**Background**
Arcades and fair operators want a two-player fighting game with real machines. Each player wears a measuring vest, which exists already and sends the player's arm angles by radio. We need the machine that it commands: a table-top humanoid fighting robot with two moving arms on a driven, wheeled base. Two of them meet in a fenced indoor ring.

**Goals**
- Copy the player's arms: raise forward 150° and sideways 75°, turn the upper arm, bend the elbow 110°, turn the forearm 70° each way. Turn the trunk 80° each way.
- Move the shoulders and elbows at 250°/s on a full battery.
- Reach at least 270 mm from shoulder to fingertips, and carry 0.2 kg in each fist. One fist holds a soft swinging weapon that can be taken out.
- Drive at 1 m/s ahead and sideways, without turning first.
- Play for 0.8 h on a charge, at 90 W on average.

**Constraints**
- 150 robots a year.
- At most 700 mm high with its arms down, on a base within 500 × 550 mm, and at most 12 kg, so that one attendant can lift it.
- A blow of 80 N on a fist or shoulder, from any side, breaks nothing. Nor does a push of 400 N on the chest while the base is pinned against the fence.
- One button on the robot cuts every motor. Loss of radio stops it.
- Dry indoor use, 10 to 35 °C, on a smooth floor.
- The venue replaces broken outer parts with hand tools.
- Build cost at most 6,000 euros.
- The maker is a small machine builder with lathes, mills, saws, printers and an electronics bench. Suppliers nearby cast, mould, weld, cut and fold sheet, print in several materials, form plastics, coat, and make circuit boards.

The designer's answer:

**1. What a blow does to an arm**

The arm needs five axes: shoulder pitch, shoulder roll, upper-arm yaw, elbow and forearm roll. With the waist that makes eleven joints. I put the elbow 140 mm below the shoulder and the wrist flange 93 mm below the elbow. The fingertips then reach 306 mm.

- Holding: with the arm level, the estimated masses give (0.44 × 35 + 0.2 × 120 + 0.46 × 175 + 0.38 × 266) kg mm × 9.81 = 2.2 N m at the shoulder. The last term is fist and payload. The elbow needs about 0.6 N m.
- Blow: 80 N at the fist, 266 mm from the shoulder, is 21 N m. No gearbox of a fitting size should hold that, so the joints must give way.

**2. One drive for eleven joints**

Drives sized for each joint would save weight in the forearm: about 0.2 kg at 200 mm costs the shoulder 0.4 N m. But they would split 1,650 drives a year into several small families, each with its own gearbox and turned parts. The cost aim decides for one drive, 42 mm across and 56 mm long.

- Motor and gears: 2.5 A × 0.033 N m/A × 100 × 0.73 = 6 N m. Pitch and waist use all of it. Roll is limited to 5, yaw and elbow to 3, forearm roll to 2 N m. Half of each is the continuous rating, so pitch has 3 and roll 2.5 against the 2.2 needed.
- Speed: 22.2 V / 0.033 = 673 rad/s unloaded, or 385°/s after the gears.
- Overload: a tolerance ring between gearbox and output shaft slips at 7 to 9 N m, above the motor's 6 and below the gearbox's 10.
- Angle: the encoder magnet sits on a rod fixed to the output shaft, beyond the clutch, so the reading stays true after a slip.

**3. Brackets on one side only**

A fork with an idler would support each joint twice, but needs a second limb round a 56 mm drive. The arms' worst tilt is at the pitch drive: 80 N × 325 mm = 26 N m. A double-row 3804 bearing takes about 41 N m, so one side is enough.

An angle bracket joins each in-line output to the next crosswise output. A holder joins each crosswise case to the in-line drive below it. Both are milled 6061. The shoulder's bracket is weakest in its 5 mm flange, where a threaded hole and a bevel leave a section modulus of 112 mm³: 80 N × 310 mm / 112 mm³ = 221 MPa, against a yield of about 276.

Roll, elbow and waist stop on steel pins in milled tracks. Pitch and yaw stop on a screw-head lug between two other screw heads.

**4. A chest that can be pushed**

On the waist drive's bearing alone, 400 N at a height of 450 mm gives 400 × 0.1245 = 50 N m, more than its 41. A second bearing, a 6807, therefore sits 46 mm higher in a tower on the hip block. It carries 400 × 124.5 / 46 = 1.1 kN of its 4.1 kN.

The torso frame is folded 3 mm 5052 sheet. The two shoulder seats tie its front to its back and make it a box.

The legs don't move, as the base does the travelling. Inside each is a 5 mm sheet spar, bent at the hip and held on an ankle block by two dowels and two screws. A forward push bends the spars mostly edgewise: 200 N × 344 mm / (5 × 28² / 6 mm³) = 105 MPa at the ankle block's top. The legs are also turned 30°, which adds bending across the thin way. I estimate yield at about 500 N on the chest.

Hanging hands must pass the legs and the base when the trunk turns:

- Legs: a fist that hangs straight down reaches in to 132 - 38 = 94 mm from the waist's axis, and the legs reach out to 124 at that height. As soon as the waist turns, the controller therefore holds hanging arms 15° out. The fist's top, 244 mm below the shoulder, then stays 132 + 244 × sin 15° - 38 × cos 15° = 158 mm away.
- Lid: hanging fingers come down to 187 mm above the floor and the flail's handle to 173, so the base's lid is flat and ends at 168. Only a handle that points inward would come lower with the arm held out, to 493 - 320 × cos 15° - 79 × sin 15° = 163 mm. The controller must keep it from pointing there, a rule that isn't in the model yet.
- Flail: its soft head hangs on the chain to 164 mm below the handle, or 173 - 164 = 9 mm above the floor, while the shrouds rise to 161. A turning trunk therefore drags it against the shrouds and over them. The chain gives way, but whether it catches is to be tested.

**5. Sidestepping in a small base**

Two driven wheels with castors can't move sideways. Four steered wheels can, but need four more motors. Four 100 mm mecanum wheels do it with four motors in all.

A 62 mm gearmotor in line with a rear axle would reach from the mount, 126 mm off centre, in to about 62 mm. There the base housing reaches out to 85. So each motor lies beside its wheel, under the shroud, and drives the axle by a 1:1 toothed belt.

At 300 rpm the robot runs at π × 0.1 × 5 = 1.57 m/s. Peak torque gives 4 × 1 N m / 0.05 m = 80 N of push. Brushed gearmotors with Hall encoders are ample here, and cheaper than four more joint drives.

**6. Power that stops, and leads that move**

The pack holds 22.2 V × 4 Ah = 89 Wh, and the duty needs 90 W × 0.8 h = 72 Wh. Its current passes a 15 A fuse and the kill switch before it reaches the power board, so the switch cuts every motor. There are no brakes, and the arms sink.

Two 5 mm feeds climb inside the legs and loop across the waist to the main board. From there leads run to the pitch, roll and yaw drives. The elbow and forearm drives are chained behind yaw. Where a lead moves with an arm, a screwed hood and a cable tie grip its jacket at the drive, so that the plug isn't pulled. No lead crosses the wrist.

**7. Covers that get hit**

Each robot has more than thirty different covers. Moulds for all of them can't pay at 150 a year, so most are powder-printed PA12 with 2 mm walls, painted. Printing also allows undercuts, inner bosses and faceted plates in one piece.

The four wheel shrouds are rammed first and will sell as spares. They are moulded in tougher PC-ABS, with 1° of draft, cored bosses and melted-in inserts.

**Making**

- Turned: drive housings, caps, stator carriers, neck posts and armour idlers in 6061; output shafts and axles in 7075; rotor shafts in stainless steel.
- Milled 6061: brackets, holders, shoulder seats, hip block, ankle blocks, wheel mounts. The turntable is turned, then milled.
- Laser-cut 5052: the 10 mm chassis; torso frame and leg spars, which are then bent.
- Sawn and drilled: skids, wrist washers, flail handle and striker core.
- Resin-printed: chest window and eye lenses.
- Etched and soldered on FR4: drive, power, main and light boards.
- Bought: gearboxes, motors, bearings, clutch rings, mecanum wheels, belts, battery, switches, plugs and screws.

**Assembly and service**

1. Build each drive from its rear: output shaft and bearing, gearbox, motor, board, cap. Zero its encoder on a stand.
2. Join waist drive, hip block, turntable, spars and ankle blocks, and screw them to the chassis.
3. Fit base housing, power board, switch and battery, then the four wheel units. Lay and plug the leads.
4. Close legs, feet and pelvis, then fit shrouds and lid.
5. Fit abdomen, torso frame, pitch drives and main board.
6. Build each arm outward, and clamp the flail in the right fist.
7. Thread the arm leads through the back cover and plug them in. Close chest and back, then add the head.

For service, the battery lifts out by a ribbon once the lid and the battery's bar are off and its plug is pulled. A drive opens from its rear cap, but its glued encoder magnet must be warmed off before the motor comes out.

**Check against the brief**

- Arm movement: met. 168° forward, 85° sideways, 180° of upper-arm turn, elbow 127°, forearm 81° and 90°.
- Trunk 80° each way: to be tested. Hands and handle clear the legs and lid by the sums in section 4, once the controller has the rule for the handle. The joint turns 90°, with hanging arms held 15° out; the controller's hold is to be tested, and so is whether the flail's head catches on the base. The feed loops' length at full turn is still to be worked out.
- Joint speed: met by rating, 300°/s at the shoulders and 360°/s at the elbows on a full pack.
- Reach: met, 306 mm.
- Payload 0.2 kg: met by estimate. Roll has the least to spare, 2.5 N m continuous against 2.2; its heating is to be tested.
- Removable weapon: met. Two palm screws free it. Soft: only round its sides, under 7.5 mm of foam; the core's lower end lies 2 mm back in an open hole and needs a foam plug, and its upper end is flush with the foam, which must reach past it.
- Travel: met, 1.57 m/s ahead on a full pack; sideways to be tested for roller slip.
- Play time: met on paper, with 81 % of the charge; to be tested.
- Size: met. 600 mm high with the arms down, base 444 × 462 mm.
- Mass: met by estimate. The budget is 9 kg and the summed pieces come nearer 10.3, of 12 allowed; to be weighed.
- Blow of 80 N: to be tested. The bearing holds by the sum above, and the bracket stays below yield in a single blow. Fatigue at its threaded hole must be worked out before release, and so must the holder's 4 mm face, with 80 N × 245 mm / 107 mm³ = 183 MPa at its pin's hole; either may need more thickness. A blow that drives a joint against its end stop is the open case: at pitch it can put 80 × 266 / 18.25 = 1.2 kN on one M2.5 screw head, whose strength isn't shown and must be calculated first.
- Push of 400 N: to be tested. The legs yield first, at an estimated 500 N; their bending across the thin way needs a proper sum before then.
- Stop button: met. Stop on lost radio: to be tested, once the controllers have a time-out for it.
- Dry indoor use: met by shielded bearings and closed drives; heat at 35 °C to be tested.
- Outer parts replaced with hand tools: met. The covers are screwed on. A new cable hood alone would need its lead's plug crimped again, so spare hoods are stocked threaded on a new lead with its plugs already crimped, and with new cable ties. The venue swaps the lead whole; each broken hood then costs a lead as well. Mask, lenses and window are glued and go with their cover. The arm leads must be unplugged to take off the back, and the two feeds to take off the rear of the pelvis; the abdomen comes off only after the torso frame.
- Cost: not costed; quotes must be summed against the 6,000 euros before release. One drive type, printed covers, brushed wheel motors and only four moulded pieces serve it.

The exposed cable loops at waist, shoulder and elbow can be caught by an opponent. They are bare for free movement, but the risk stays open: they need a sleeve or guard, or the buyer must say whether torn leads are allowed, and that answer isn't in yet. A torn arm lead is soon swapped, but a torn feed at the waist means opening base, foot, leg and pelvis.

design.py (build123d, millimetres) builds the pieces and their assembly, and ends with product, the parts list, where each made piece names the folder of its shop programs. Its other words: bodies: what moves as one, the first standing still; joins: how the copies of a body hold; joints: a tree, each at 0 in the pose drawn; couples: gears, screws, belts and cables; rolls: how it runs on the floor; cables: drawn only; order: each copy with the way it comes from, and how far; show: about six seconds of the product at work; along: threaded on before the wire is fixed; yearly: how many are made in a year; spec: the ratings, loads, sizes and flows of such a product; drives: what moves each axis; tools: tool points with their payload; tolerances: datums, sizes and fits that matter, by piece. Part 1 of 5:

FILE: design.py
import math
from functools import cache

from build123d import *


X, Y, Z = Vector(1, 0, 0), Vector(0, 1, 0), Vector(0, 0, 1)
CUT, KEEP = Mode.SUBTRACT, Mode.INTERSECT
UPRIGHT = (Align.CENTER, Align.CENTER, Align.MIN)
LEFT, RIGHT = 1, -1
SIDES = {"left": LEFT, "right": RIGHT}

# ---- General
WALL, GAP = 2, 0.4  # printed covers, and the seam between two of them
EDGE = 0.4  # lead-in on shafts and bores
SLIP, PLAY, BOND = 0.04, 0.12, 0.02  # the play of a turned seat, of a milled one, and of one that takes retaining compound
TIGHT, SNUG, FIRM = 0.02, 0.01, 0.005  # the interference of a pin in a reamed hole, of a bearing in its seat (N7), and on its shaft (k5)
PITCH = {2: 0.4, 2.5: 0.45, 3: 0.5, 4: 0.7, 5: 0.8}  # ISO 261 coarse
CLEAR = {2: 2.4, 2.5: 2.9, 3: 3.4, 4: 4.5, 5: 5.5}  # ISO 273 medium
CAP_HEAD = {2: 3.8, 2.5: 4.5, 3: 5.5, 4: 7, 5: 8.5}  # ISO 4762
SUNK_HEAD, SUNK_KEY = {2: 4.48, 2.5: 5.6, 3: 6.72}, {2: 1.3, 2.5: 1.5, 3: 2}  # ISO 10642
KEY = {2: 1.5, 2.5: 2, 3: 2.5, 4: 3, 5: 4}
TAPPING_D, TAPPING_PILOT, BOSS_D, WELL_D, WELL_FLOOR = 2.9, 2.3, 8, 6.4, 3
CAP_SCREW_SIZES = {"Board screw": (2, 5), "Hood screw": (2, 8), "Stop screw": (2.5, 4), "Waist screw": (2.5, 8), "Motor screw": (3, 8), "Standoff screw": (3, 6), "Housing screw": (3, 8), "Frame screw": (3, 8), "Flange screw": (3, 10),
                   "Seat screw": (3, 12), "Striker screw": (3, 18), "Palm screw": (3, 35), "Lug screw": (4, 6), "Wheel screw": (4, 8), "Spar screw": (4, 12), "Mount screw": (4, 16), "Skid screw": (4, 35),
                   "Neck screw": (5, 12), "Ankle screw": (5, 20)}
SUNK_SCREW_SIZES = {"Carrier screw": (2, 6), "Cap screw": (2.5, 6), "Reducer screw": (2.5, 5), "Case screw": (2.5, 8), "Strut screw": (3, 8)}
TAPPING_LENGTHS = {"Cover screw": 9.5, "Leg screw": 16, "Long cover screw": 19}
FEED_D, JUMPER_D, WIRE_D, THIN_D, LEAD_D, WAY_D = 5, 3.5, 3, 2.4, 3, 8  # cables, and the holes that pass them
DOWEL, DOWEL_IN = (3, 6), 3.4  # clocks each link on its drive and the neck on its frame
STOP_D = 4  # the pins that end the travel of waist, shoulder roll and elbow

# ---- Skeleton and pose
ARM_X, SHOULDER_Z, SHOULDER_RISE = 132, 493, 12
WAIST_POSE = 3
YAW_POSE, ELBOW_POSE, WRIST_POSE = {LEFT: 21, RIGHT: 11}, {LEFT: 11, RIGHT: 14}, {LEFT: -20, RIGHT: 4}
WAIST_RANGE, PITCH_RANGE, ROLL_RANGE, YAW_RANGE, ELBOW_RANGE, WRIST_RANGE = (-90, 90), (-30, 168), (-32, 85), (0, 180), (0, 127), (-90, 81)
WAIST_STOP, ROLL_STOPS, ELBOW_STOPS = 94, (-33.5, 86.5), (-2, 129)

# ---- Joint drive: z = 0 is the front face of the case, the output points to +z
DRIVE_D, DRIVE_LENGTH, DRIVE_RATIO = 42, 56, 100
HOUSING_END, NOSE_D, NOSE_H, LIP_D, LIP_Z = -55.2, 28, 1, 26, -1.5
CASE_PCD, CAP_PCD, OUTPUT_PCD, DOWEL_R = 36.5, 20, 12, 9
OUTPUT_BEARING, OUTPUT_RINGS = (20, 32, 10), (23.2, 26)  # 3804: two rows at 25 degrees act 16.5 apart, and bear 2.5 kN each, or 41 N m of tilt
GEAR_Z = LIP_Z - OUTPUT_BEARING[2]
OUTPUT_D, OUTPUT_Z, OUTPUT_STEP_D, OUTPUT_STEP, PILOT_D, PILOT_H = 25, 5, 23, 0.5, 5, 1
CIRCLIP, CIRCLIP_PLAY = (19.2, 22.7, 1.2), 0.1  # SW 20 (groove, outside, thickness), without lugs, which would rub the outer ring
JOURNAL_END, CLUTCH, CLUTCH_FLOOR = -13.8, (14, 15.5, 8), -5.3  # a tolerance ring 14 x 8 in the shaft slips on the reducer's stub when a blow lands
GEAR_D, GEAR_BORE, GEAR_SCREW_Z = 36, 28, -21
GEAR_TAP_DEPTH = 2.7  # the ring's tapped holes end behind the roots of its teeth
STAGES, STAGE_GAP = ((2, 1, 3, 7), (2.4, 1, 4, 7), (6, 1.5, 5, 9.3)), 0.2  # 5 x 5 x 4 to 1, from the motor on: face width, carrier plate, planets, sun
CARRIER_Z = JOURNAL_END - STAGE_GAP
GEAR_END = CARRIER_Z - sum(STAGE_GAP + face + plate for face, plate, _, _ in STAGES)
SUN_D, SUN_BORE, SUN_H = STAGES[0][3], 4.5, STAGES[0][0]
BELL_D, BELL_BORE, BELL_Z, BELL_END, BELL_T = 34, 28.6, -29, -38.3, 1.5
STATOR_D, STATOR_H, STATOR_Z, WINDING_D, WINDING_H, STATOR_SLOTS = 28, 6, -32, 25, 0.8, 12
ROTOR_BEARING, ROTOR_RINGS = (5, 8, 2.5), (6, 6.6)  # MR85
HUB_D, HUB_Z, HUB_STEP_D, HUB_SHOULDER_D = 11, -31, 13, 7.2
ROTOR_BEARING_Z = (HUB_Z - ROTOR_BEARING[2], -38.5)
ROTOR_BORE, ROTOR_HEAD_D, ROTOR_HEAD_H = 3, 6, 0.8
SHIELD_D, SHIELD_Z, SHIELD_T, PAD_H, PAD_BORE, PAD_W, LEAD_R, LEAD_HOLE = 37, -39.3, 3.6, 1.6, 25, 5, 10.5, 4
SHIELD_SCREW_Z = SHIELD_Z - SHIELD_T / 2
ROD_D, ROD_LENGTH, ROD_Z, MAGNET_D, MAGNET_H = 2.5, 40, -42, 5, 2
DRIVE_BOARD_D, DRIVE_BOARD_T, DRIVE_BOARD_Z, BOARD_SCREW_R, BOARD_SCREW_ANGLE = 36, 1.2, SHIELD_Z - SHIELD_T - PAD_H, 15.2, 45
SOCKET, SOCKET_MOUTH, PLUG, PLUG_IN, PORT_ANGLES = (7.6, 12, 2.2), 16.5, (8.5, 8.6, 1.6), 4.5, (0, 90)  # Pico-Lock 2.0; over its latches the plug is as wide as the socket
PLUG_END = SOCKET_MOUTH - PLUG_IN + PLUG[0]
PORT_Z = DRIVE_BOARD_Z - DRIVE_BOARD_T - SOCKET[2] / 2
PORT_CUTTER_D, PORT_CUTTER_R, PORT_H = 22, 24, 4  # 16 wide at the throat and 19 at the skin, so that a gripper reaches both latches
CAP_D, CAP_Z, CAP_PILOT_D, CAP_PILOT_H, CAP_SCREW_Z, CAP_SCREW_ANGLES = SHIELD_D, -48.5, 12, 1.5, -51.2, (45, 135, 180, 225, 270, 315)
HOOD, HOOD_ROOM = ((17, 10), (19.7, 10), (24.5, 5.2)), ((17, 6.5), (21, 6.5), (23, 4))  # over a port: half of its section, outside and inside
HOOD_ENDS, HOOD_SCREW_Z, HOOD_WELL_D = (-38, -55.5), -52.6, 4.5
HOOD_NOSE, HOOD_SLIT, TIE = (FEED_D - 0.2, 7.4, 6.5), 1, (1, 2.5, 3.5)  # a cable tie (thickness, width, head) draws the slit nose shut on the jacket
HOUSING_RELIEF, CAP_POCKET = (39, -38, -29.5), (14, 6)  # save weight round the rotor and in the cap
SINK = 0.2  # a countersunk head lies so far under a round wall
SEAM_Z, SEAM_W, SEAM_DEPTH = (-5, -9), 1, 0.2

# ---- Arm brackets: the origin is where the crosswise axis meets the in-line axis
CASE_Y, HOLDER_T, HOLDER_DROP, HOLDER_HALF, HOLDER_HOLE, FLANGE_T = -17, 4, 32, 22, 26, 5
BRACKET_RISE, BRACKET_T, BRACKET_R, NECK, FLANGE_REAR = 47, 5, 22, (-20, 12.5), 14
SPARE_PCD, NECK_HOLES, COUNTERBORE = 32, ((-15, 30), (6.5, 30)), (6, 3)
INSIDE_R = 3.5
LUG_ANGLE = 33  # from the front toward the wide side; the lug meets its stop screws at -15 and 219 of yaw, -60 and 174 of pitch
ARM_PIN, ARM_PIN_R, TRACK_R, TRACK_DEPTH = (STOP_D, 8), 20.5, (20.2, 23), 3.3  # a pin in the holder runs in a track behind the bracket's rim
FLANGE_BEVEL = 3  # lets the folded limb reach its stop
BRACKET_Y, CAP_Y = CASE_Y - OUTPUT_Z, CASE_Y + DRIVE_LENGTH
LIMB_DROP = HOLDER_DROP + DRIVE_LENGTH + OUTPUT_Z
UPPER_ARM = LIMB_DROP + BRACKET_RISE
STRUT_T, STRUT_SCREWS_Y, STRUT_Z = 3, (-12, -3), FLANGE_T / 2 - HOLDER_DROP
STRUT = ((-16, -25.5), (-16, -33.5), (2, -36), (20, -60), (44, -60), (44, -3), (36, -3), (26, -25.5))
STRUT_SLOT, STRUT_BOSS_Z = ((28, -42), 18, 7), -52

# ---- Elbow guard, left: its outline across and along the forearm
GUARD_Y, GUARD_RIM_Y, GUARD_BEVEL = 44, 29, 7
GUARD = ((-14, 40), (21, 40), (33, 35), (41, 26), (39, -14), (40, -52), (44, -64), (37, -83), (21, -91), (-12, -91), (-25, -78), (-25, 28))

# ---- Shoulder armour, left, about the roll axis: corners (x, y, z)
ARMOUR_FRONT, ARMOUR_BACK, ARMOUR_RELIEF = -31, 47, 3
ARMOUR = ((-47, 21), (16, 33), (39, 21), (30, -14), (-2, -24), (-17, -36), (-36.5, -30))
ARMOUR_FACE = ((-46, 18), (15, 30), (30, 19), (23, -6), (-6, -16), (-19, -27), (-37.5, -23))
ARMOUR_ROOM = ((-60, 15.5), (15, 29.8), (33, 20.5), (60, 20), (60, -50), (-60, -50))
HUMP = ((-44, -22, 17), (10, -22, 28), (-44, 37, 17), (10, 37, 28), (-38, -10, 35), (-2, -10, 43), (-38, 26, 35), (-2, 26, 43))
FIN = ((11, -18, 30), (34, -24, 22), (48, -20, 25), (57, -17, 45), (18, -14, 42), (25, -2, 59), (60, -2, 68))
FIN_RIM = ((44, -22, 25), (50, -22, 25), (56, -19, 46), (67, -17, 49), (58, -5, 69), (67, -4, 71))
FIN_FOOT = ((31, -25, 23), (48, -22, 25), (28, -23, 29), (45, -21, 31), (31, -21, 24), (47, -18, 26), (28, -18, 29), (45, -17, 31))  # the rim goes on along the fin's lower edge
HUMP_PANEL = ((-41, -22, 20), (6, -22, 29), (-37, -13, 33), (-2, -13, 40.5), (-41, -19.5, 20), (5, -19.5, 29), (-37, -11, 32.5), (-2, -11, 40))
ARMOUR_MID = 8
ARMOUR_BORDER, GROOVE = ((26, 13), (21, -4), (-7, -13.5), (-19.5, -24), (-36.5, -20.5)), (0.8, 0.5)  # panel lines: width, depth
ARMOUR_PAD = ((-22, 21), (15, 29), (28, 19), (22, -4), (4, -9), (-14, -2))  # seats on the bracket, and ties the screw to the roof
ARMOUR_SWING = ((24, -22, 15), (62, 44, 23.5))  # room for the raised arm
ARMOUR_NOTCH_X, ARMOUR_NOTCH_W, ARMOUR_NOTCH_TOP, ARMOUR_NOTCH_R = -34, 12, 25, 3  # lets the roll drive's lead out while the arm crosses the chest
IDLER_D, IDLER_BORE, IDLER_WEB, IDLER_FLANGE, IDLER_PLAY, IDLER_COLLAR_D = 30, 26.5, 3, (36, 1.5), 0.5, 38  # on the roll drive's cap, it carries the armour's back wall
ARMOUR_LIPS = ((-40, -20, 21.3, 7, 5), (-39, -25, -NECK[1] - 0.15, -5, 3))  # on both edges of the bracket's neck: from, to, edge, thickness, height

# ---- Fist, left, from the wrist flange
WRIST_PLATE, FIST_HALF, FIST_WALL, FIST_BEVEL = (36, 30, 6), 18, 2.5, 2
WRIST_WASHER = (18, 2)  # spreads the four screws' load on the nylon
FIST = ((-29, -6), (31, -6), (32, -52), (25, -60), (-22, -60), (-22, -45), (-29, -38))
PALM_TOP, PALM_SCOOP, PALM_SCOOP_DEPTH = -9, ((-23, -41), (9, -39), (12, -44), (12, -61), (-23, -61)), 3
FIST_SCREWS, FIST_SCREW_Y, FIST_BOSS_Y = ((2, -18), (2, -48)), -13, 9
PALM_DISH = (13, 1.2)  # round the upper screw
HANDLE_D, HANDLE_BORE, HANDLE_Z, HANDLE_SLANT, HANDLE_BUTT, HANDLE_TIP = 13, 10, -33, 31, 50, 94
CRADLE, CRADLE_AT, HANDLE_PEG = (6, 21), 19, 4
KNUCKLE = ((-27, -11), (29, -11), (31, -56), (27, -66), (-25, -66), (-29, -56))
KNUCKLE_T, KNUCKLE_PADS, KNUCKLE_PAD = 5, (-17, 1, 19), (13, 34, 2)
FINGERS_X, FINGER_W, FINGER_H, FINGER_R, FINGER_TIP = (-17, 1, 19), 17.6, 13, 5, -17
INSERT = (4, 4)

# ---- Flail
LINK_PITCH, LINK_W, LINK_WIRE, LINKS, LINK_PIN_IN, LINK_TWIST = 17, 9.2, 1.6, 5, 9, 105
LINK_PIN = (3, 14)
STRIKER_D, STRIKER_LENGTH, STRIKER_R, STRIKER_PIN, STRIKER_NUT = 28, 92, 5, 11, (3, 5.5, 2.4, 4)

# ---- Torso frame
SPINE_TOP, FRAME_T, FRAME_R, FRAME_FRONT, FRAME_BACK, FRAME_TOP = 421, 3, 4, -30, 26, 500
FRAME_FOOT, FRAME_TAB, FRAME_TAB_END, DRIVER_HOLE = 30, 28, -14, 6
FRAME_TONGUE = ((FRAME_TAB, 15), (19, 6), (19, FRAME_TAB_END))  # the tab from above; a driver passes beside it to the abdomen's screws
FRAME_BREAST = ((30, 428), (30, 475))
FRAME_WING = ((30, 428), (30, 431), (52, 433), (67, 444), (67, 462), (61, 493), (FRAME_TAB, 493))
SPINE_PCD, SPINE_SCREW_ANGLE, FRAME_HOLE, FEED_HOLE, PITCH_WAY = 28, 30, 14, 17, (43, 443)
SEAT_R, SEAT_WALL, CHEEK_Z, CHEEK_T, SEAT_WEB, SEAT_SCREW_X = 25, 6, -41, 10, 4, 14
CHEST_SCREW, BACK_SCREWS, ABDOMEN_SCREW_X = (23, 451), ((61, 452), (56, 486)), 24
MAIN_BOARD, MAIN_BOARD_Z, MAIN_HOLES, STANDOFF = (56, 56, 1.6), 462, ((-9, -24), (9, -24), (-14, 9), (14, 9)), (4.2, 12)
LIGHT_BOARD, LIGHT_BOARD_Z, LIGHT_HOLES = (32, 26, 1.6), 459, ((-9, -9), (9, -9))
MAIN_PORTS, MAIN_PORT_X, FEED_PORT = {"roll": 19, "yaw": 4.5, "pitch": -10}, 26.5, (22, -21)  # sockets of the main board, from its middle
MAIN_PORT_Z, GROMMET_LIP = MAIN_BOARD[2] + SOCKET[2] / 2, 1
FEED_SOCKET, FEED_PLUG, FEED_PLUG_IN, FEED_LATCH = (9.6, 7.4, 9.9), (6.8, 6.8, 14), 7, (3.4, 4)  # Micro-Fit, 2 x 2
NECK_D, NECK_H, NECK_SCREW_Z, NECK_DOWEL_Y = 16, 36, 528, -5.5
NECK_FOOT, NECK_PLAY = SPINE_TOP + FRAME_T, 0.1  # the post stands on the frame's floor and passes through its tab, which a blow to the head then loads edgewise

# ---- Torso covers: corners (x, y, z) of the left half
CHEST = ((64, -16, 505), (64, 0, 505), (44, -20, 501), (22, -30, 497), (72, -32, 481), (28, -52, 468), (12, -55, 468), (80, -34, 452), (16, -57, 431),
         (84, -24, 439), (84, 0, 439), (54, -33, 425), (39, -40, 419), (39, 0, 419), (54, 0, 425), (20, 0, 503), (20, -18, 502))
BIB = ((16, -57, 431), (39, -40, 419), (21, -47, 398), (44, -34, 428), (39, -22, 419), (21, -34, 398), (16, -22, 431))
STRAP = ((45, -17, 508), (63, -16, 508), (63, 0, 508), (45, 0, 508), (46, -44, 474), (72, -32, 481), (70, 0, 485), (45, -20, 490))
COLLAR = ((23, -32, 497), (9, -57, 478), (15, -58, 470), (27, -44, 476), (20, -28, 490), (9, -45, 468))
NECK_BLOCK, NECK_NOTCH = ((12, -20, 500), (21, -18, 500), (12, -15, 507), (20, -14, 507), (12, 0, 507), (20, 0, 507), (12, 0, 500), (21, 0, 500)), (23, 28, 498)
HINGE_RIB = ((27, -6, 502), (45, -6, 502), (27, -3, 507), (45, -3, 507), (27, 0, 507), (45, 0, 507), (27, 0, 502), (45, 0, 502))
VENT = ((45, 501), (42, 501), (36, 493), (33, 485), (45, 486))
WINDOW, WINDOW_R, WINDOW_SEAT = ((12, 470), (12, 450), (13, 418)), 2, -54
WINDOW_FACE, BEZEL = ((-60, 471), (-62, 450), (-57.5, 417)), ((15, -59, 472), (15, -60, 450), (16, -56, 415), (17, -50, 472), (18, -48, 415))
LIGHT_HOLE = (19, 17)
STUB = ((77, -25, 438), (53, -28, 426), (77, -3, 438), (53, -3, 426), (85, -23, 417), (63, -24, 405), (85, -4, 417), (63, -4, 405))
STUB_LIP = ((86, -24.5, 417.5), (62, -25.5, 404.5), (86, -3, 417.5), (62, -3, 404.5), (85, -24.5, 421), (60.5, -25.5, 408), (85, -3, 421), (60.5, -3, 408))
STUB_MOUTH, STUB_SLANT = (74, -14, 411), 27
GRIP_BORE, GRIP_D, GRIP_LENGTH, GRIP_BOSS_D = 14, 14.8, 8, 18  # split rubber bushes; their holes pass a feed plug with its latch
GRIP_Y, GRIP_Z = 64, {"roll": 484, "yaw": 464}
BACK = ((64, 0, 505), (64, 30, 503), (20, 0, 503), (20, 32, 503), (72, 38, 478), (80, 36, 452), (84, 0, 439), (84, 28, 439), (54, 36, 425), (39, 36, 419), (39, 0, 419), (54, 0, 425))
BACK_STRAP = ((45, 0, 508), (63, 0, 508), (45, 22, 508), (63, 22, 508), (45, 36, 490), (69, 36, 488), (70, 0, 485), (45, 0, 490))
PACK = ((50, 30, 503), (48, 56, 503), (50, 30, 440), (46, 58, 440), (36, 30, 424), (34, 52, 424), (42, 62, 494), (40, 62, 446))
RAIL, RAIL_Y, RAIL_BAR = ((59, 500), (59, 504), (51, 514)), (44, 56), 2.5
PACK_VENTS, PACK_VENT, PACK_WAY_X = (466, 474, 482), (44, 2.5), 39
ABDOMEN = ((14, -30, 352), (28, -16, 352), (28, 18, 352), (14, 29, 352), (10, -42, 381), (19, -37, 385), (32, -14, 372), (12, -41, 397), (24, -35, 398),
           (42, -12, 417), (42, 18, 417), (22, 32, 417), (20, -30, 417))
ABDOMEN_HOLE = 37

# ---- Head: rows (z, half width, front, rear) of the dome, and corners of the left half
DOME = ((508, 11, -30, 11), (514, 19, -34, 21), (524, 27, -37, 30), (545, 34, -40, 39), (568, 37.5, -39, 43), (584, 36, -33, 40), (592, 30, -23, 32), (595, 19, -12, 20))
CREST = ((0, -47, 561), (19, -41, 567), (22, -24, 592), (0, -29, 594), (17, -16, 598), (0, -18, 600), (16, 12, 598), (0, 12, 600), (14, 33, 591), (10, 45, 568), (20, 0, 575))
CREST_RIDGE = ((24, -38, 563), (19, -42, 566), (31, -23, 587), (24, -26, 591), (29, -8, 593), (23, -10, 595), (28, -20, 568), (18, -20, 580))
BROW = ((0, -52, 556), (0, -49, 561), (24, -38, 564), (17, -38, 552), (0, -43, 538), (18, -24, 562), (0, -24, 540), (17, -24, 552))
EAR = ((26, -12, 528), (33, -6, 531), (26, 10, 526), (32, 10, 529), (42, -4, 558), (34, -12, 558), (48, 8, 581), (35, 2, 582), (50, 24, 587), (43, 26, 590), (34, 24, 560), (42, 22, 558))
CHEEK_SLOT, CHEEK_SLOT_Y = ((32.5, 536), (34, 536), (39.5, 553), (37, 553)), -4.5
FACE_FRAME, FACE_FRAME_Y = ((29, 553), (28, 535), (19, 519), (0, 510)), -25
MASK, MASK_Y = ((0, 538), (17, 551), (26, 551), (24.5, 536), (21, 528), (15, 521), (0, 515)), -19
MASK_ROWS = ((513, -36, 18, -26), (526, -40, 25, -26), (538, -42, 28, -25), (553, -40, 29, -26))  # z, nose, half width, cheek
EYE, EYE_DEPTH, EYE_SEAT = ((23, 548), (16, 546), (6.5, 539), (5.5, 532.5), (12, 533.5), (18.5, 537)), 0.8, -22

# ---- Waist
HIP_Z, HIP_T, HIP_FLOOR = 332, 12, 4
HIP = ((28, -28), (44, -16), (44, 10), (20, 30))
HIP_WELL_D, TOWER_D, TOWER_TOP = 45, 51, 375
WAIST_BEARING, WAIST_RINGS = (35, 47, 7), (38.2, 40.9)
SPINE_D, SPINE_BORE, SPINE_FLOOR, SPINE_FOOT_D, SPINE_WAIST_D, SPINE_WAISTS = 34, 22, 5, 30, 28, ((343.5, 366), (377, 409))
COLLAR_D, COLLAR_Z, COLLAR_TRACK_R = 44, 339, (18.5, 22)
STOP_PIN, STOP_PIN_Z = (STOP_D, 12), 341
PELVIS_SCREW_X, PELVIS_SCREW_Z, PELVIS_TIE = 12, 338, (26.5, 312)

# ---- Pelvis: corners of the left half
BELT = ((38, -31, 351), (14, -37, 351), (45, 18, 351), (38, 32, 351), (14, 36, 351), (48, -32, 337), (16, -42, 337), (50, 18, 337), (40, 37, 337),
        (48, -30, 329), (18, -40, 328), (49, 18, 329), (40, 37, 329))
GROIN = ((33, -32, 333), (18, -40, 333), (36, 0, 333), (34, 34, 333), (24, -29, 281), (15, -34, 281), (34, 6, 272), (28, 28, 272), (20, -22, 272))
CODPIECE = ((12, -41, 347), (9, -44, 345), (19, -44, 326), (16, -49, 326), (15, -38, 281), (12, -43, 282), (9, -35, 270), (7, -39, 272), (12, -33, 347), (15, -30, 281), (9, -26, 272))
FLANK = ((20, -41, 327), (27, -39, 327), (33, -31, 327), (16, -37, 278), (19, -36, 278), (23, -28, 279), (20, -31, 327), (16, -28, 278))
EMBLEM, EMBLEM_Y = ((3, 342), (7, 331), (2.5, 321)), ((-46, 343), (-49.5, 331), (-50, 320))
CODPIECE_LINE = ((7, 344), (13, 326), (10.5, 315))
BELT_TAB = ((19, -41, 338), (33, -37, 338), (18, -37, 349), (30, -34, 349), (19, -38, 338), (30, -31, 345))
WAIST_HOLE, FEED_OUT = TOWER_D + 1.5, (10, 37, 304)

# ---- Legs, left: u outward, f forward, w down the spar. Rows: w, half width, half front, front, side front, side rear, rear, half rear
HIP_POINT, LEG_TURN, LEG_SPLAY = (48, 3), 30, 18
THIGH = ((-11, 13, 8, 6, 2, -8, -12, 8), (-3, 21, 14, 10, 3, -14, -22, 12), (10, 25, 17, 13, 2, -18, -28, 15), (62, 27, 17, 25, 10, -14, -31, 15),
         (90, 25, 16, 33, 19, -7, -20, 14), (122, 22, 14, 42, 27, -6, -18, 13), (132, 19, 12, 37, 25, -8, -20, 12))
SHIN = ((132.4, 23, 17, 15, 9, -35, -43, 14), (160, 25, 18, 15, 8, -42, -52, 15), (178, 24, 19, 12, 6, -36, -46, 15), (200, 25, 19, 12, 5, -28, -38, 14),
        (222, 23, 17, 15, 7, -16, -26, 13), (252, 21, 15, 21, 14, -8, -16, 13), (274, 22, 16, 24, 16, -9, -17, 14))
# Corners (u, f, w) of one half of each raised plate
KNEE_CAP = ((14, 42, 122), (12, 37, 131), (9, 31, 141), (14, 20, 139), (21, 27, 122), (18, 17, 128), (12, 16, 139))
THIGH_PLATE = ((12, 15.5, 11), (11.5, 29, 64), (15, 11, 11), (14, 23, 67), (12, 10, 11), (11, 24, 68))
THIGH_SPUR = ((13, 24, 50), (16, 22, 50), (12, 30, 66), (16, 27, 66), (13, 28, 74), (16, 25, 74), (13, 23, 66))
THIGH_LINES = (4.5, 8)
THIGH_RIBS, THIGH_RIB = ((30.5, 78), (32.5, 85)), (11, 3, 4)
HIP_CAP = ((18, -5, 3), 21, 8)
KNEE_PLATE = ((12, 19, 143), (12, 18, 168), (17, 14, 141), (17, 13, 171), (12, 13, 143), (12, 12, 168))
KNEE_WING = ((18, 16, 146), (23, 15, 146), (18, 15, 167), (23, 13, 167), (26, 4, 143), (26, 4, 170), (21, 4, 143), (21, 4, 170))
KNEE_RIBS, KNEE_RIB = (5, 16), (5, 5, 14, 12, 178)
KNEE_PIVOTS = ((1, 158, 9), (-31, 154, 9))
SHIN_PLATE = ((24, 13, 186), (21, 17, 192), (28, 13, 208), (22, 20, 208), (19, 20, 222), (13, 25, 240), (15, 17, 245), (24, 5, 190), (24, 5, 210), (12, 12, 243))
SHIN_FIN = ((22, 12, 208), (27, 10, 212), (20, 14, 238), (24, 11, 234), (26, -2, 208), (22, -4, 206), (22, 3, 232))
LEG_SCREWS = {"thigh": ((-5, 76), (5, 118)), "shin": ((-14, 180), (4, 230))}  # f, w
SPAR_T, SPAR_R, SPAR_TAB, SPAR_SCREW_U = 5, 6.5, 20, 13.5
SPAR = ((22, -19, 9), (60, -18, 16), (95, -14, 22), (122, -14, 22), (140, -24, 10), (185, -30, 8), (222, -20, 11), (245, -10, 17), (286, -10, 17))  # w, rear, front
# The ankle block holds the spar's flat end on two dowels, so that a ram bends the spar edgewise: it yields at about 500 N on the chest
ANKLE_TOP, ANKLE_T, ANKLE_HEEL, ANKLE_BOLTS = 238, 12, ((14, 0), (11.5, 13)), (5.5, 8)
ANKLE_DOWEL, ANKLE_DOWEL_PLAY, ANKLE_DOWELS_W, ANKLE_SCREWS_W = (5, 12), 0.1, (245, 279), (256.5, 267.5)
FOOT = ((82, -20, 57), (96, -44, 57), (168, -44, 57), (176, -30, 57), (172, 66, 57), (101, 66, 57), (101, 0, 57), (82, 0, 57),
        (84, -18, 68), (98, -41, 68), (164, -41, 68), (172, -28, 68), (84, 0, 69), (104, 14, 84), (156, 4, 84), (160, 62, 84), (104, 62, 84))
FOOT_SCREWS, FOOT_NOTCH = ((104, -32), (163, -32)), 58
FOOT_HEEL = (110, 14)  # its inner side ends here, so that it slides down the shin behind the wheel's motor
ANKLE_GUARD = ((80, 2, 57), (99, 2, 57), (80, 30, 57), (94, 30, 57), (80, 2, 86), (96, 4, 92), (80, 24, 84), (92, 26, 88))
ANKLE_SCREWS = ((87, 9), (87, 23))

# ---- Chassis, left half
DECK_Z, DECK_T, DECK_R = 57, 10, 3
DECK_NOSE = -209.9  # the deck backs the front shrouds' aprons, and takes a ram off their bosses
DECK = ((66, 106), (79, 92), (79, -16), (96, -72), (96, -190), (114, -190), (114, DECK_NOSE), (206, DECK_NOSE), (206, -190), (222, -190), (222, -46), (178, -36), (178, 75), (205, 89), (205, 250))
FRONT_WELL = ((104, -162), (133, -162), (133, -197), (190, -197), (198, -184), (211, -168), (211, -62), (200, -50), (140, -50), (133, -86), (133, -118), (115, -118), (115, -60), (104, -60))
REAR_WELL = ((104, 240), (118, 240), (118, 207), (133, 207), (133, 240), (197, 240), (197, 95), (140, 95), (133, 131), (133, 163), (115, 163), (115, 128), (104, 128))
DECK_WINDOWS = (((93, -24), (117, -24), (117, 76), (113, 80), (113, 107), (76, 107), (87, 95), (87, 34), (93, 29)), ((140, -24), (170, -24), (170, 78), (143, 78), (143, 70), (156, 48), (156, 36), (140, 26)),
                ((0, 120), (70, 120), (70, 240), (0, 240)), ((82, 128), (96, 128), (96, 240), (82, 240)))
SKID = (16, 16, 20)

# ---- Wheel unit: z along the axle from the middle of the mount, outward
AXLES, MOUNT_X, WHEEL_D, WHEEL_Z = {"front": (-140, 1), "rear": (185, -1)}, 126, 100, 34
ROLLERS, ROLLER_D, ROLLER_END_D, ROLLER_LENGTH, ROLLER_TAB = 8, 19, 11.6, 47, (10, 2, 18)
HUB_PLATE_D, HUB_PLATE, DRUM_D, DRUM_BORE, WHEEL_WEB, WHEEL_PCD, WHEEL_BORE = 62, (16, 20), 42, 37, 4, 20, 8
BELT_CENTRES, BELT_ANGLE, BELT_W, BELT_T, BELT_Z = 78, 30, 6, 1.6, -20  # HTD 228-3M on 24 teeth
PULLEY_D, PULLEY_FLANGE_D, PULLEY_HUB_D, PULLEY_HUB = 22.2, 25, 18, 4.6  # the motor's screws and their key pass the flange
MOUNT_T, MOUNT_WEB, MOUNT_BAR, MOUNT_ENDS, MOUNT_BOSS_R, MOUNT_EAR_R, MOUNT_SCREWS = 12, 4, 10, (-36, 58), 13.5, 19.5, (-31, 53)
MOUNT_BOSS_Z = 24.5  # reaches into the wheel's drum
# F6900, 1.27 kN at rest, 27.5 apart: the outer one takes 1.4 x the wheel's load and 1.8 x a side force, so it bears 900 N on the wheel or 700 N sideways
AXLE_BEARING, AXLE_RINGS, AXLE_BEARING_FLANGE = (10, 22, 6), (14, 16.3), (25, 1.5)
AXLE_CLIP = (9.6, 11.6, 0.8)  # SW 10
AXLE_NECK_D, AXLE_FLANGE_D, AXLE_FLANGE_T, FLAT = 12.8, 28, 5, 0.5
MOTOR_D, GEARBOX_LENGTH, CAN_D, MOTOR_LENGTH, MOTOR_PCD, MOTOR_BOSS, MOTOR_SHAFT = 37, 24, 33, 62, 31, (12, 4), (6, 22)
MOTOR_SHIFT, MOTOR_SLOT = 1, 4  # the motor slides so far each way in its slots, to set the belt

# ---- Shrouds and base housing: corners of the left one or the left half
FRONT_SHROUD = ((114, -207, 77), (206, -207, 77), (114, -125, 135), (206, -125, 135), (96, -120, 125), (222, -120, 125), (96, -190, 66), (222, -190, 66), (96, -190, 57), (222, -190, 57),
                (114, -207, 57), (206, -207, 57), (114, -47, 112), (206, -47, 112), (96, -47, 104), (222, -47, 104), (96, -47, 57), (222, -47, 57))
NOSE = ((114, -207, 77), (206, -207, 77), (111, -212, 60), (209, -212, 60), (111, -212, 57), (209, -212, 57), (111, -191, 57), (209, -191, 57), (111, -191, 70), (209, -191, 70))
APRON, APRON_Z = ((111, -204), (111, -212), (209, -212), (209, -204)), 43
SCOOP = ((124, -135, 130), (196, -135, 130), (124, -158, 114), (196, -158, 114), (131, -137, 118), (189, -137, 118), (124, -158, 130), (196, -158, 130))
CHANNEL = ((126, -133, 138), (194, -133, 138), (128, -133, 133.5), (192, -133, 133.5), (126, -40, 118), (194, -40, 118), (128, -40, 107.5), (192, -40, 107.5), (128, -125, 132.5), (192, -125, 132.5))
DRAFT, BOSS_DRAFT, SHROUD_INSERT, SHROUD_BOSS_D = 1, 0.6, (5, 6), 8
FRONT_SHROUD_SCREWS = ((105, -180), (213, -180), (110, -52), (212, -52))
REAR_SHROUD = ((134, 92, 145), (196, 92, 145), (134, 150, 161), (184, 150, 161), (194, 132, 152), (110, 118, 147), (98, 112, 120), (98, 92, 100), (202, 92, 91), (205, 104, 91), (205, 104, 57),
               (98, 84, 57), (172, 84, 57), (134, 205, 150), (184, 205, 150), (98, 205, 118), (205, 205, 112), (112, 250, 92), (196, 250, 92), (98, 250, 57), (205, 250, 57), (200, 92, 57))
REAR_SKIRT = ((202, 93, 91), (110, 93, 91), (172, 78, 80), (110, 78, 80), (172, 78, 57), (110, 78, 57), (200, 93, 57), (110, 93, 57))
REAR_SHROUD_SCREWS = ((120, 87), (166, 87), (110, 245), (192, 245))
TUB, TUB_TOP, TUB_CORNER, TUB_BAND = (170, 110, 246), 162, 6, (152, 2)
TUB_PANEL, TUB_PANEL_T = ((78, 150), (66, 70), (58, 66)), 1
HATCH, HATCH_T, HATCH_SCREWS, HATCH_HOLE = ((59, 118), (59, 112), (52, 89)), 2, ((54, 113), (48, 94)), (84, 18)
DUCT = (96, 100, 142, 79)
DUCT_WINDOWS = ((20, 12), (14, 17.8))  # outward and forward; they pass the leads with their plugs on
NICHE = (62, 110, 140, 6)  # half width, foot, head, depth: switch, fuse and socket lie behind the rear wall's face
TUB_SCREWS, LID_SCREWS = ((76, 184), (76, 226)), ((78, 173), (78, 239))
LID_TOP, LID_BEVEL = 168, 2  # hanging fingers and the flail's handle pass over it
BATTERY_PAD, BATTERY_PAD_GAP, BATTERY_PLUG, BATTERY_PLUG_IN, BATTERY_PLUG_Z = (12, 40, 3), 2, (14, 14, 6), 5, 100
BATTERY_POLES = (-4, 0, 4)  # minus, plus, charge
RIBBON, RIBBON_X = (15, 0.4, 30, 35), 30  # a loop to pull the pack out by: width, thickness, length stuck on, height over the pack
BATTERY, BATTERY_Y, TRAY_H, BATTERY_BAR, BATTERY_BAR_X = (138, 44, 50), 143, 14, (14, 59, 3), -28
POWER_BOARD, POWER_BOARD_AT, POWER_HOLES = (128, 62, 1.6), (0, 205, 68), ((-60, -27), (60, -27), (-60, 27), (60, 27))
POWER_PORTS, POWER_INLET = {"feed": (55, -12), "front": (55, 10), "rear": (32, -25), "waist": (15, -25), "charge": (49, 26)}, (-32, 23)
WHEEL_PORT_TURN, WHEEL_SOCKET, WHEEL_PLUG, WHEEL_PLUG_IN = {"front": 90, "rear": 0}, (17.4, 5.8, 7), (15.8, 4.1, 7.8), 5  # XH, six poles
SWITCH_AT, JACK_AT, FUSE_AT, TUB_VENTS, TUB_VENT = (-45, 125), (45, 125), (0, 125), (84, 92, 100), (80, 3)
JACK, JACK_NUT, FUSE, PANEL_NUT, SWITCH, SWITCH_NUT = (8, 13, 10, 2), (8, 11, 2), (12, 28, 15, 7), (12, 15, 3), (19, 30, 22, 2), (19, 22, 3)


# ---- Features

def polar(r, angle, z=0.0):
    return Vector(r * math.cos(math.radians(angle)), r * math.sin(math.radians(angle)), z)


def ring_of(pcd, z=0.0, start=45, count=4):
    return [polar(pcd / 2, start + k * 360 / count, z) for k in range(count)]


def both(corners):
    """The corners of a left half, and those of the right."""
    return [*corners, *((-c[0], *c[1:]) for c in reversed(corners) if c[0])]


def turned(profile, mode=Mode.ADD, at=Plane.XY):
    """Revolves a profile of (diameter, z) about the plane's z axis."""
    with BuildSketch(Plane(at.origin, x_dir=at.x_dir, z_dir=-at.y_dir)) as section:
        with BuildLine():
            Polyline([(d / 2, z) for d, z in profile], close=True)
        make_face()
    revolve(section.sketch, Axis(at.origin, at.z_dir), mode=mode)


def sleeve(bore, d, z0, z1, mode=Mode.ADD):
    turned([(bore, z0), (d, z0), (d, z1), (bore, z1)], mode)


def peg(at, along, d, length, mode=Mode.ADD):
    with Locations(Plane(Vector(at), z_dir=along)):
        Cylinder(d / 2, length, align=UPRIGHT, mode=mode)


def block(low, high, mode=Mode.ADD):
    with Locations((Vector(low) + Vector(high)) / 2):
        Box(*(abs(b - a) for a, b in zip(low, high)), mode=mode)


def outline(corners, radius=0, grow=0):
    with BuildSketch() as shape:
        turn = sum(a[0] * b[1] - a[1] * b[0] for a, b in zip(corners, [*corners[1:], corners[0]]))
        Polygon(*(corners if turn > 0 else corners[::-1]), align=None)
        if grow:
            offset(amount=grow, kind=Kind.INTERSECTION)
        if radius:
            fillet(shape.vertices(), radius)
    return shape.sketch


def track_line(radii, start, end):
    """The ring sector that the middle of a stop pin can reach, between two radii and two angles."""
    with BuildSketch() as sector:
        with BuildLine():
            inner, outer = (ThreePointArc(*(polar(r, angle) for angle in (start, (start + end) / 2, end))) for r in radii)
            for at in (0, 1):
                Line(inner @ at, outer @ at)
        make_face()
    return sector.sketch


def track(radii, start, end):
    with BuildSketch() as room:
        add(track_line(radii, start, end))
        offset(amount=STOP_D / 2)
    return room.sketch


def prism(shape, axis, start, end, mode=Mode.ADD):
    """Extrudes a sketch along X (drawn in y, z), Y (drawn in x, z) or Z (drawn in x, y)."""
    plane, way = {"X": (Plane.YZ, X), "Y": (Plane.XZ, Y), "Z": (Plane.XY, Z)}[axis]
    extrude(Pos(way * start) * (plane * shape), end - start, dir=way, mode=mode)


@cache
def faceted(corners, draft=0):
    """The body that the corners span; with a draft, its walls lean in from the lowest face."""
    with BuildPart() as body:
        ConvexPolyhedron(corners)
        if draft:
            rim = body.faces().sort_by(Axis.Z)[0]
            for edge in rim.edges():
                out = (edge % 0).cross(Z)
                out *= math.copysign(1, out.dot(edge.center() - rim.center()))
                split(bisect_by=Plane(edge.center(), z_dir=out + Z * math.tan(math.radians(draft))), keep=Keep.BOTTOM)
    return body.part


@cache
def inset(corners, wall, open_to=(), draft=0):
    """The faceted body with each face moved in by the wall; faces that look one of the ways open_to move out instead."""
    body = faceted(corners, draft)
    box = body.bounding_box()
    with BuildPart() as room:
        block(box.min - (8, 8, 8), box.max + (8, 8, 8))
        for face in body.faces():
            normal = face.normal_at()
            opens = any(normal.dot(Vector(way)) > 0.99 for way in open_to)
            split(bisect_by=Plane(face.center() - normal * (-1 if opens else wall), z_dir=normal), keep=Keep.BOTTOM)
    return room.part


def whole(corners):
    return tuple(both(corners))


def other(corners):
    return tuple((-c[0], *c[1:]) for c in corners)


def clearance(at, along, m, depth, sunk=None):
    """A clearance hole; sunk: how far under the face a countersunk head lies."""
    return {"at": Vector(at), "along": Vector(along), "d": CLEAR[m], "depth": depth, **({} if sunk is None else {"countersink": SUNK_HEAD[m] + 2 * sunk})}


def plain(at, along, d, depth):
    return {"at": Vector(at), "along": Vector(along), "d": d, "depth": depth}


def reamed(at, along, d, depth, under=0):
    return {**plain(at, along, d - 0.2, depth), "ream": d - under}


def tapped(at, along, m, depth):
    return {**plain(at, along, round(m - PITCH[m], 2), depth + 3 * PITCH[m]), "tap": m, "tap_depth": depth}


def drilled(holes):
    for hole in holes:
        d, depth, top = hole.get("ream", hole["d"]), hole["depth"], hole.get("countersink")
        mouth = [(hole["tap"], 0), (hole["tap"], hole["tap_depth"]), (d, hole["tap_depth"])] if "tap" in hole else [(top, 0), (d, (top - d) / 2)] if top else [(d, 0)]
        turned([(0, 0), *mouth, (d, depth), (0, depth + 0.3 * d)], CUT, Plane(hole["at"], z_dir=hole["along"]))


def screw_boss(at, along, length, depth):
    """A printed boss from a seating face inward, with the pilot hole of a tapping screw."""
    peg(at, along, BOSS_D, length)
    peg(at, along, TAPPING_PILOT, depth, CUT)


def screw_well(at, along, floor=WELL_FLOOR, depth=60, d=WELL_D):
    """From a seating face outward: the screw's hole, then the well for its head."""
    turned([(0, -1), (CLEAR[3], -1), (CLEAR[3], floor), (d, floor), (d, depth), (0, depth)], CUT, Plane(Vector(at), z_dir=along))


def mirrored(piece, about=Plane.YZ):
    with BuildPart() as copy:
        add(piece)
        mirror(about=about, mode=Mode.REPLACE)
    return copy.part


# ---- Standard parts

def socket(key, top, depth):
    with BuildSketch(Plane.XY.offset(top)) as hexagon:
        RegularPolygon(key / 2, 6, major_radius=False)
    extrude(hexagon.sketch, -depth, mode=CUT)


def make_cap_screw(m, length):
    head, tip = CAP_HEAD[m], 0.12 * m
    with BuildPart() as screw:
        turned([(0, -length), (m - 2 * tip, -length), (m, tip - length), (m, 0), (head, 0), (head, 0.9 * m), (head - 0.2 * m, m), (0, m)])
        socket(KEY[m], m, 0.55 * m)
    return screw.part


def make_sunk_screw(m, length):
    head, tip = SUNK_HEAD[m], 0.1 * m
    with BuildPart() as screw:
        turned([(0, -length), (m - 2 * tip, -length), (m, tip - length), (m, (m - head) / 2), (head, 0), (0, 0)])
        socket(SUNK_KEY[m], 0, 0.44 * m)
    return screw.part


def make_tapping_screw(length, d=TAPPING_D):
    with BuildPart() as screw:
        turned([(0, -length), (0.2 * d, -length), (d, 0.8 * d - length), (d, 0), (1.9 * d, 0), (1.9 * d, 0.48 * d), (1.24 * d, 0.83 * d), (0, 0.83 * d)])
        with Locations((0, 0, 0.83 * d)):
            for angle in (0, 90):
                Box(d, 0.2 * d, 0.9 * d, rotation=(0, 0, angle), mode=CUT)
    return screw.part


def make_set_screw(m=3, length=5):
    with BuildPart() as screw:
        turned([(0, -length), (0.76 * m, -length), (m, 0.12 * m - length), (m, 0), (0, 0)])
        socket(m / 2, 0, m / 2)
    return screw.part


def make_pin(d, length):
    with BuildPart() as pin:
        Cylinder(d / 2, length, align=UPRIGHT)
        chamfer(pin.edges().filter_by(GeomType.CIRCLE), d / 10)
    return pin.part


def make_bush(bore, d, z0, z1):
    with BuildPart() as bush:
        sleeve(bore, d, z0, z1)
    return bush.part


def make_circlip(groove, outside, thickness):
    with BuildPart() as clip:
        sleeve(groove, outside, -thickness, 0)
        block((0, -1, -thickness), (outside, 1, 0), CUT)
    return clip.part


def make_inner_ring(bearing, rings):
    return make_bush(bearing[0], rings[0], 0, bearing[2])


def make_outer_ring(bearing, rings, flange=None):
    with BuildPart() as ring:
        sleeve(rings[0] + 0.1, bearing[1], 0.3, bearing[2] - 0.3)
        sleeve(2 * rings[1] - rings[0] + 0.2, bearing[1], 0, bearing[2])
        if flange:
            sleeve(bearing[1] - 1, flange[0], bearing[2] - flange[1], bearing[2])
    return ring.part


# ---- Joint drive

# Each bearing is pressed on one ring only; the other slides on, with retaining compound.
OUTPUT_SEAT, OUTPUT_JOURNAL = OUTPUT_BEARING[1] + BOND, OUTPUT_BEARING[0] + FIRM
ROTOR_SEAT, AXLE_BEARING_SEAT = (bearing[1] - SNUG for bearing in (ROTOR_BEARING, AXLE_BEARING))
HOUSING_PROFILE = [(LIP_D, NOSE_H), (NOSE_D - EDGE, NOSE_H), (NOSE_D, NOSE_H - EDGE / 2), (NOSE_D, 0), (DRIVE_D - 2 * EDGE, 0), (DRIVE_D, -EDGE), (DRIVE_D, HOUSING_END + EDGE / 2), (DRIVE_D - EDGE, HOUSING_END)]
HOUSING_BORE = [(CAP_D + 2 * EDGE, HOUSING_END), (CAP_D, HOUSING_END + EDGE), (SHIELD_D, SHIELD_Z), (GEAR_D, SHIELD_Z), (GEAR_D, GEAR_Z),
                (OUTPUT_SEAT + 2 * EDGE, GEAR_Z), (OUTPUT_SEAT, GEAR_Z + EDGE), (OUTPUT_SEAT, LIP_Z), (LIP_D, LIP_Z)]
GEAR_SCREWS = [X, Y, -X, -Y]
CAP_SCREWS, PORTS = ([polar(1, angle) for angle in angles] for angles in (CAP_SCREW_ANGLES, PORT_ANGLES))
HOUSING_HOLES = [*(tapped(at, -Z, 2.5, 5.5) for at in ring_of(CASE_PCD)),
                 *(clearance(way * DRIVE_D / 2 + Z * GEAR_SCREW_Z, -way, 2.5, 4, SINK) for way in GEAR_SCREWS),
                 *(clearance(way * DRIVE_D / 2 + Z * CAP_SCREW_Z, -way, 2.5, 3, SINK) for way in CAP_SCREWS),
                 *(clearance(way * DRIVE_D / 2 + Z * z, -way, 2, 3, sunk) for way in PORTS for z, sunk in ((SHIELD_SCREW_Z, SINK), (HOOD_SCREW_Z, None)))]


def port_cutters():
    return [way * PORT_CUTTER_R + Z * PORT_Z for way in PORTS]


def make_drive_housing():
    with BuildPart() as housing:
        turned(HOUSING_PROFILE + HOUSING_BORE)
        for z in SEAM_Z:
            sleeve(DRIVE_D - 2 * SEAM_DEPTH, DRIVE_D + 1, z - SEAM_W, z, CUT)
        sleeve(GEAR_BORE, *HOUSING_RELIEF, CUT)
        with Locations(*port_cutters()):
            Cylinder(PORT_CUTTER_D / 2, PORT_H, mode=CUT)  # ports for the bus plugs
        drilled(HOUSING_HOLES)
    return housing.part

OUTPUT_FACE = [(0, OUTPUT_Z + PILOT_H), (PILOT_D - PLAY - 0.6, OUTPUT_Z + PILOT_H), (PILOT_D - PLAY, OUTPUT_Z + PILOT_H - 0.3), (PILOT_D - PLAY, OUTPUT_Z), (OUTPUT_D - 2 * EDGE, OUTPUT_Z), (OUTPUT_D, OUTPUT_Z - EDGE)]
OUTPUT_SHANK = [(OUTPUT_D, LIP_Z + OUTPUT_STEP), (OUTPUT_STEP_D, LIP_Z + OUTPUT_STEP), (OUTPUT_STEP_D, LIP_Z), (OUTPUT_JOURNAL, LIP_Z), (OUTPUT_JOURNAL, JOURNAL_END + 0.3), (OUTPUT_JOURNAL - 0.6, JOURNAL_END)]
OUTPUT_BORE = [(CLUTCH[1] + 2 * EDGE, JOURNAL_END), (CLUTCH[1], JOURNAL_END + EDGE), (CLUTCH[1], CLUTCH_FLOOR), (0, CLUTCH_FLOOR)]
OUTPUT_HOLES = [*(tapped(at, -Z, 3, 7) for at in ring_of(OUTPUT_PCD, OUTPUT_Z)), reamed((DOWEL_R, 0, OUTPUT_Z), -Z, DOWEL[0], DOWEL_IN + 1, TIGHT), reamed(Z * CLUTCH_FLOOR, Z, ROD_D, 4.5, TIGHT)]


def make_output_shaft():
    with BuildPart() as shaft:
        turned(OUTPUT_FACE + OUTPUT_SHANK + OUTPUT_BORE)
        sleeve(CIRCLIP[0], OUTPUT_D, GEAR_Z - CIRCLIP[2] - CIRCLIP_PLAY, GEAR_Z, CUT)
        drilled(OUTPUT_HOLES)
    return shaft.part


def make_clutch_ring():
    return make_bush(CLUTCH[0] - TIGHT, CLUTCH[1] + TIGHT, CLUTCH_FLOOR - CLUTCH[2], CLUTCH_FLOOR)


def make_reducer_ring():
    with BuildPart() as ring:
        sleeve(GEAR_BORE, GEAR_D - SLIP, GEAR_END, GEAR_Z)
        for way in GEAR_SCREWS:
            peg(way * GEAR_D / 2 + Z * GEAR_SCREW_Z, -way, 2.5, GEAR_TAP_DEPTH, CUT)
    return ring.part


def make_reducer_carrier():
    bore, foot = ROTOR_BORE + 0.3, GEAR_END
    with BuildPart() as carrier:
        for stage, (face, plate, planets, sun) in enumerate(STAGES):
            top = foot + STAGE_GAP + face
            sleeve(bore, GEAR_BORE - 2, top, top + plate)
            if stage:
                sleeve(bore, sun, foot, top)
            with Locations(*ring_of((GEAR_BORE + sun) / 2, top - face, 40 * stage, planets)):
                Cylinder((GEAR_BORE - sun - 1) / 4, face, align=UPRIGHT)
            foot = top + plate
        sleeve(bore, CLUTCH[0], CARRIER_Z, CLUTCH_FLOOR - 0.3)
    return carrier.part


def make_reducer_sun():
    return make_bush(SUN_BORE, SUN_D, GEAR_END, GEAR_END + SUN_H)


def make_motor_rotor():
    bore, boss = ROTOR_BEARING[0], ROTOR_RINGS[0]
    with BuildPart() as bell:
        turned([(bore, BELL_Z), (BELL_D, BELL_Z), (BELL_D, BELL_END), (BELL_BORE, BELL_END), (BELL_BORE, BELL_Z - BELL_T), (boss, BELL_Z - BELL_T), (boss, HUB_Z), (bore, HUB_Z)])
    return bell.part


def make_motor_stator():
    with BuildPart() as stator:
        sleeve(HUB_D, STATOR_D, STATOR_Z - STATOR_H, STATOR_Z)
        with BuildSketch(Plane.XY.offset(STATOR_Z + WINDING_H)):
            with PolarLocations((WINDING_D + HUB_STEP_D) / 4 + 0.5, STATOR_SLOTS):
                Rectangle((WINDING_D - HUB_STEP_D) / 2 - 1, 3)
        extrude(amount=-STATOR_H - 2 * WINDING_H)
    return stator.part


ROTOR_D = ROTOR_BEARING[0] - BOND
ROTOR_SHAFT_PROFILE = [(SUN_BORE + TIGHT - 0.6, GEAR_END + SUN_H), (SUN_BORE + TIGHT, GEAR_END + SUN_H - 0.3), (SUN_BORE + TIGHT, GEAR_END), (ROTOR_D, GEAR_END), (ROTOR_D, ROTOR_BEARING_Z[1]),
                       (ROTOR_HEAD_D, ROTOR_BEARING_Z[1]), (ROTOR_HEAD_D, ROTOR_BEARING_Z[1] - ROTOR_HEAD_H)]


def make_rotor_shaft():
    with BuildPart() as shaft:
        turned([(ROTOR_BORE, GEAR_END + SUN_H), *ROTOR_SHAFT_PROFILE, (ROTOR_BORE, ROTOR_BEARING_Z[1] - ROTOR_HEAD_H)])
    return shaft.part


SHIELD_BACK = SHIELD_Z - SHIELD_T
SHIELD_FRONT = [(HUB_D - 0.6 - SLIP, HUB_Z), (HUB_D - SLIP, HUB_Z - 0.3), (HUB_D - SLIP, STATOR_Z - STATOR_H), (HUB_STEP_D, STATOR_Z - STATOR_H), (HUB_STEP_D, SHIELD_Z),
                (SHIELD_D - SLIP - EDGE, SHIELD_Z), (SHIELD_D - SLIP, SHIELD_Z - EDGE / 2), (SHIELD_D - SLIP, DRIVE_BOARD_Z)]
SHIELD_REAR = [(PAD_BORE, DRIVE_BOARD_Z), (PAD_BORE, SHIELD_BACK), (ROTOR_SEAT + 0.6, SHIELD_BACK), (ROTOR_SEAT, SHIELD_BACK + 0.3), (ROTOR_SEAT, ROTOR_BEARING_Z[1] + ROTOR_BEARING[2]), (HUB_SHOULDER_D, ROTOR_BEARING_Z[1] + ROTOR_BEARING[2])]
SHIELD_SEAT = [(HUB_SHOULDER_D, ROTOR_BEARING_Z[0]), (ROTOR_SEAT, ROTOR_BEARING_Z[0]), (ROTOR_SEAT, HUB_Z - 0.3), (ROTOR_SEAT + 0.6, HUB_Z)]
SHIELD_HOLES = [*(tapped((way * BOARD_SCREW_R, 0, DRIVE_BOARD_Z), Z, 2, 6) for way in (1, -1)), plain((0, -LEAD_R, SHIELD_BACK), Z, LEAD_HOLE, SHIELD_T + 0.5)]
SHIELD_RIM_HOLES = [tapped(polar(SHIELD_D / 2, angle - BOARD_SCREW_ANGLE, SHIELD_SCREW_Z), -polar(1, angle - BOARD_SCREW_ANGLE), 2, 4.4) for angle in PORT_ANGLES]  # they hold and clock it


def make_stator_carrier():
    with BuildPart() as carrier:
        turned(SHIELD_FRONT + SHIELD_REAR + SHIELD_SEAT)
        for way in (1, -1):
            block((-SHIELD_D, way * PAD_W / 2, DRIVE_BOARD_Z), (SHIELD_D, way * SHIELD_D, SHIELD_BACK), CUT)
        drilled(SHIELD_HOLES + SHIELD_RIM_HOLES)
    return carrier.part


CAP_OUTSIDE = [(0, -DRIVE_LENGTH - CAP_PILOT_H), (CAP_PILOT_D - SLIP - 2 * EDGE, -DRIVE_LENGTH - CAP_PILOT_H), (CAP_PILOT_D - SLIP, EDGE - DRIVE_LENGTH - CAP_PILOT_H), (CAP_PILOT_D - SLIP, -DRIVE_LENGTH),
               (DRIVE_D, -DRIVE_LENGTH), (DRIVE_D, HOUSING_END), (CAP_D - SLIP, HOUSING_END), (CAP_D - SLIP, CAP_Z - 0.3), (CAP_D - SLIP - 0.6, CAP_Z), (0, CAP_Z)]
CAP_HOLES = [*(tapped(at, Z, 3, 8.5) for at in ring_of(CAP_PCD, -DRIVE_LENGTH)), *(tapped(way * CAP_D / 2 + Z * CAP_SCREW_Z, -way, 2.5, 4.3) for way in CAP_SCREWS),
             *(tapped(way * CAP_D / 2 + Z * HOOD_SCREW_Z, -way, 2, 4.4) for way in PORTS)]


def make_rear_cap():
    with BuildPart() as cap:
        turned(CAP_OUTSIDE)
        peg(Z * CAP_Z, -Z, *CAP_POCKET, CUT)
        drilled(CAP_HOLES)
    return cap.part


DRIVE_BOARD_HOLES = [polar(BOARD_SCREW_R, BOARD_SCREW_ANGLE + turn) for turn in (0, 180)]
DRIVE_BOARD_LEADS = polar(LEAD_R, BOARD_SCREW_ANGLE + 90)


def make_drive_board():
    with BuildPart() as board:
        Cylinder(DRIVE_BOARD_D / 2, DRIVE_BOARD_T, align=UPRIGHT)
        with Locations(*DRIVE_BOARD_HOLES):
            Hole(CLEAR[2] / 2)
    return board.part


def make_board(size, holes):
    with BuildPart() as board:
        with BuildSketch():
            RectangleRounded(*size[:2], 2)
            with Locations(*holes):
                Circle(CLEAR[3] / 2, mode=CUT)
        extrude(amount=size[2])
    return board.part


def make_main_board():
    return make_board(MAIN_BOARD, MAIN_HOLES)


def make_power_board():
    return make_board(POWER_BOARD, POWER_HOLES)


def make_light_board():
    return make_board(LIGHT_BOARD, LIGHT_HOLES)


def make_bus_socket():
    with BuildPart() as shell:
        block((SOCKET_MOUTH - SOCKET[0], -SOCKET[1] / 2, -SOCKET[2] / 2), (SOCKET_MOUTH, SOCKET[1] / 2, SOCKET[2] / 2))
        block((SOCKET_MOUTH - PLUG_IN, TIGHT - PLUG[1] / 2, -PLUG[2] / 2), (SOCKET_MOUTH, PLUG[1] / 2 - TIGHT, PLUG[2] / 2), CUT)
    return shell.part


def make_bus_plug():
    with BuildPart() as plug:
        block((SOCKET_MOUTH - PLUG_IN, -PLUG[1] / 2, -PLUG[2] / 2), (PLUG_END, PLUG[1] / 2, PLUG[2] / 2))
        block((SOCKET_MOUTH, -SOCKET[1] / 2, -PLUG[2] / 2), (PLUG_END, SOCKET[1] / 2, PLUG[2] / 2))
    return plug.part


HOOD_FACE = HOOD[-1][0]
HOOD_END = HOOD_FACE + HOOD_NOSE[2]
HOOD_SCREWS = [Vector(HOOD_ROOM[-1][0], 0, z) for z in (SHIELD_SCREW_Z, HOOD_SCREW_Z)]
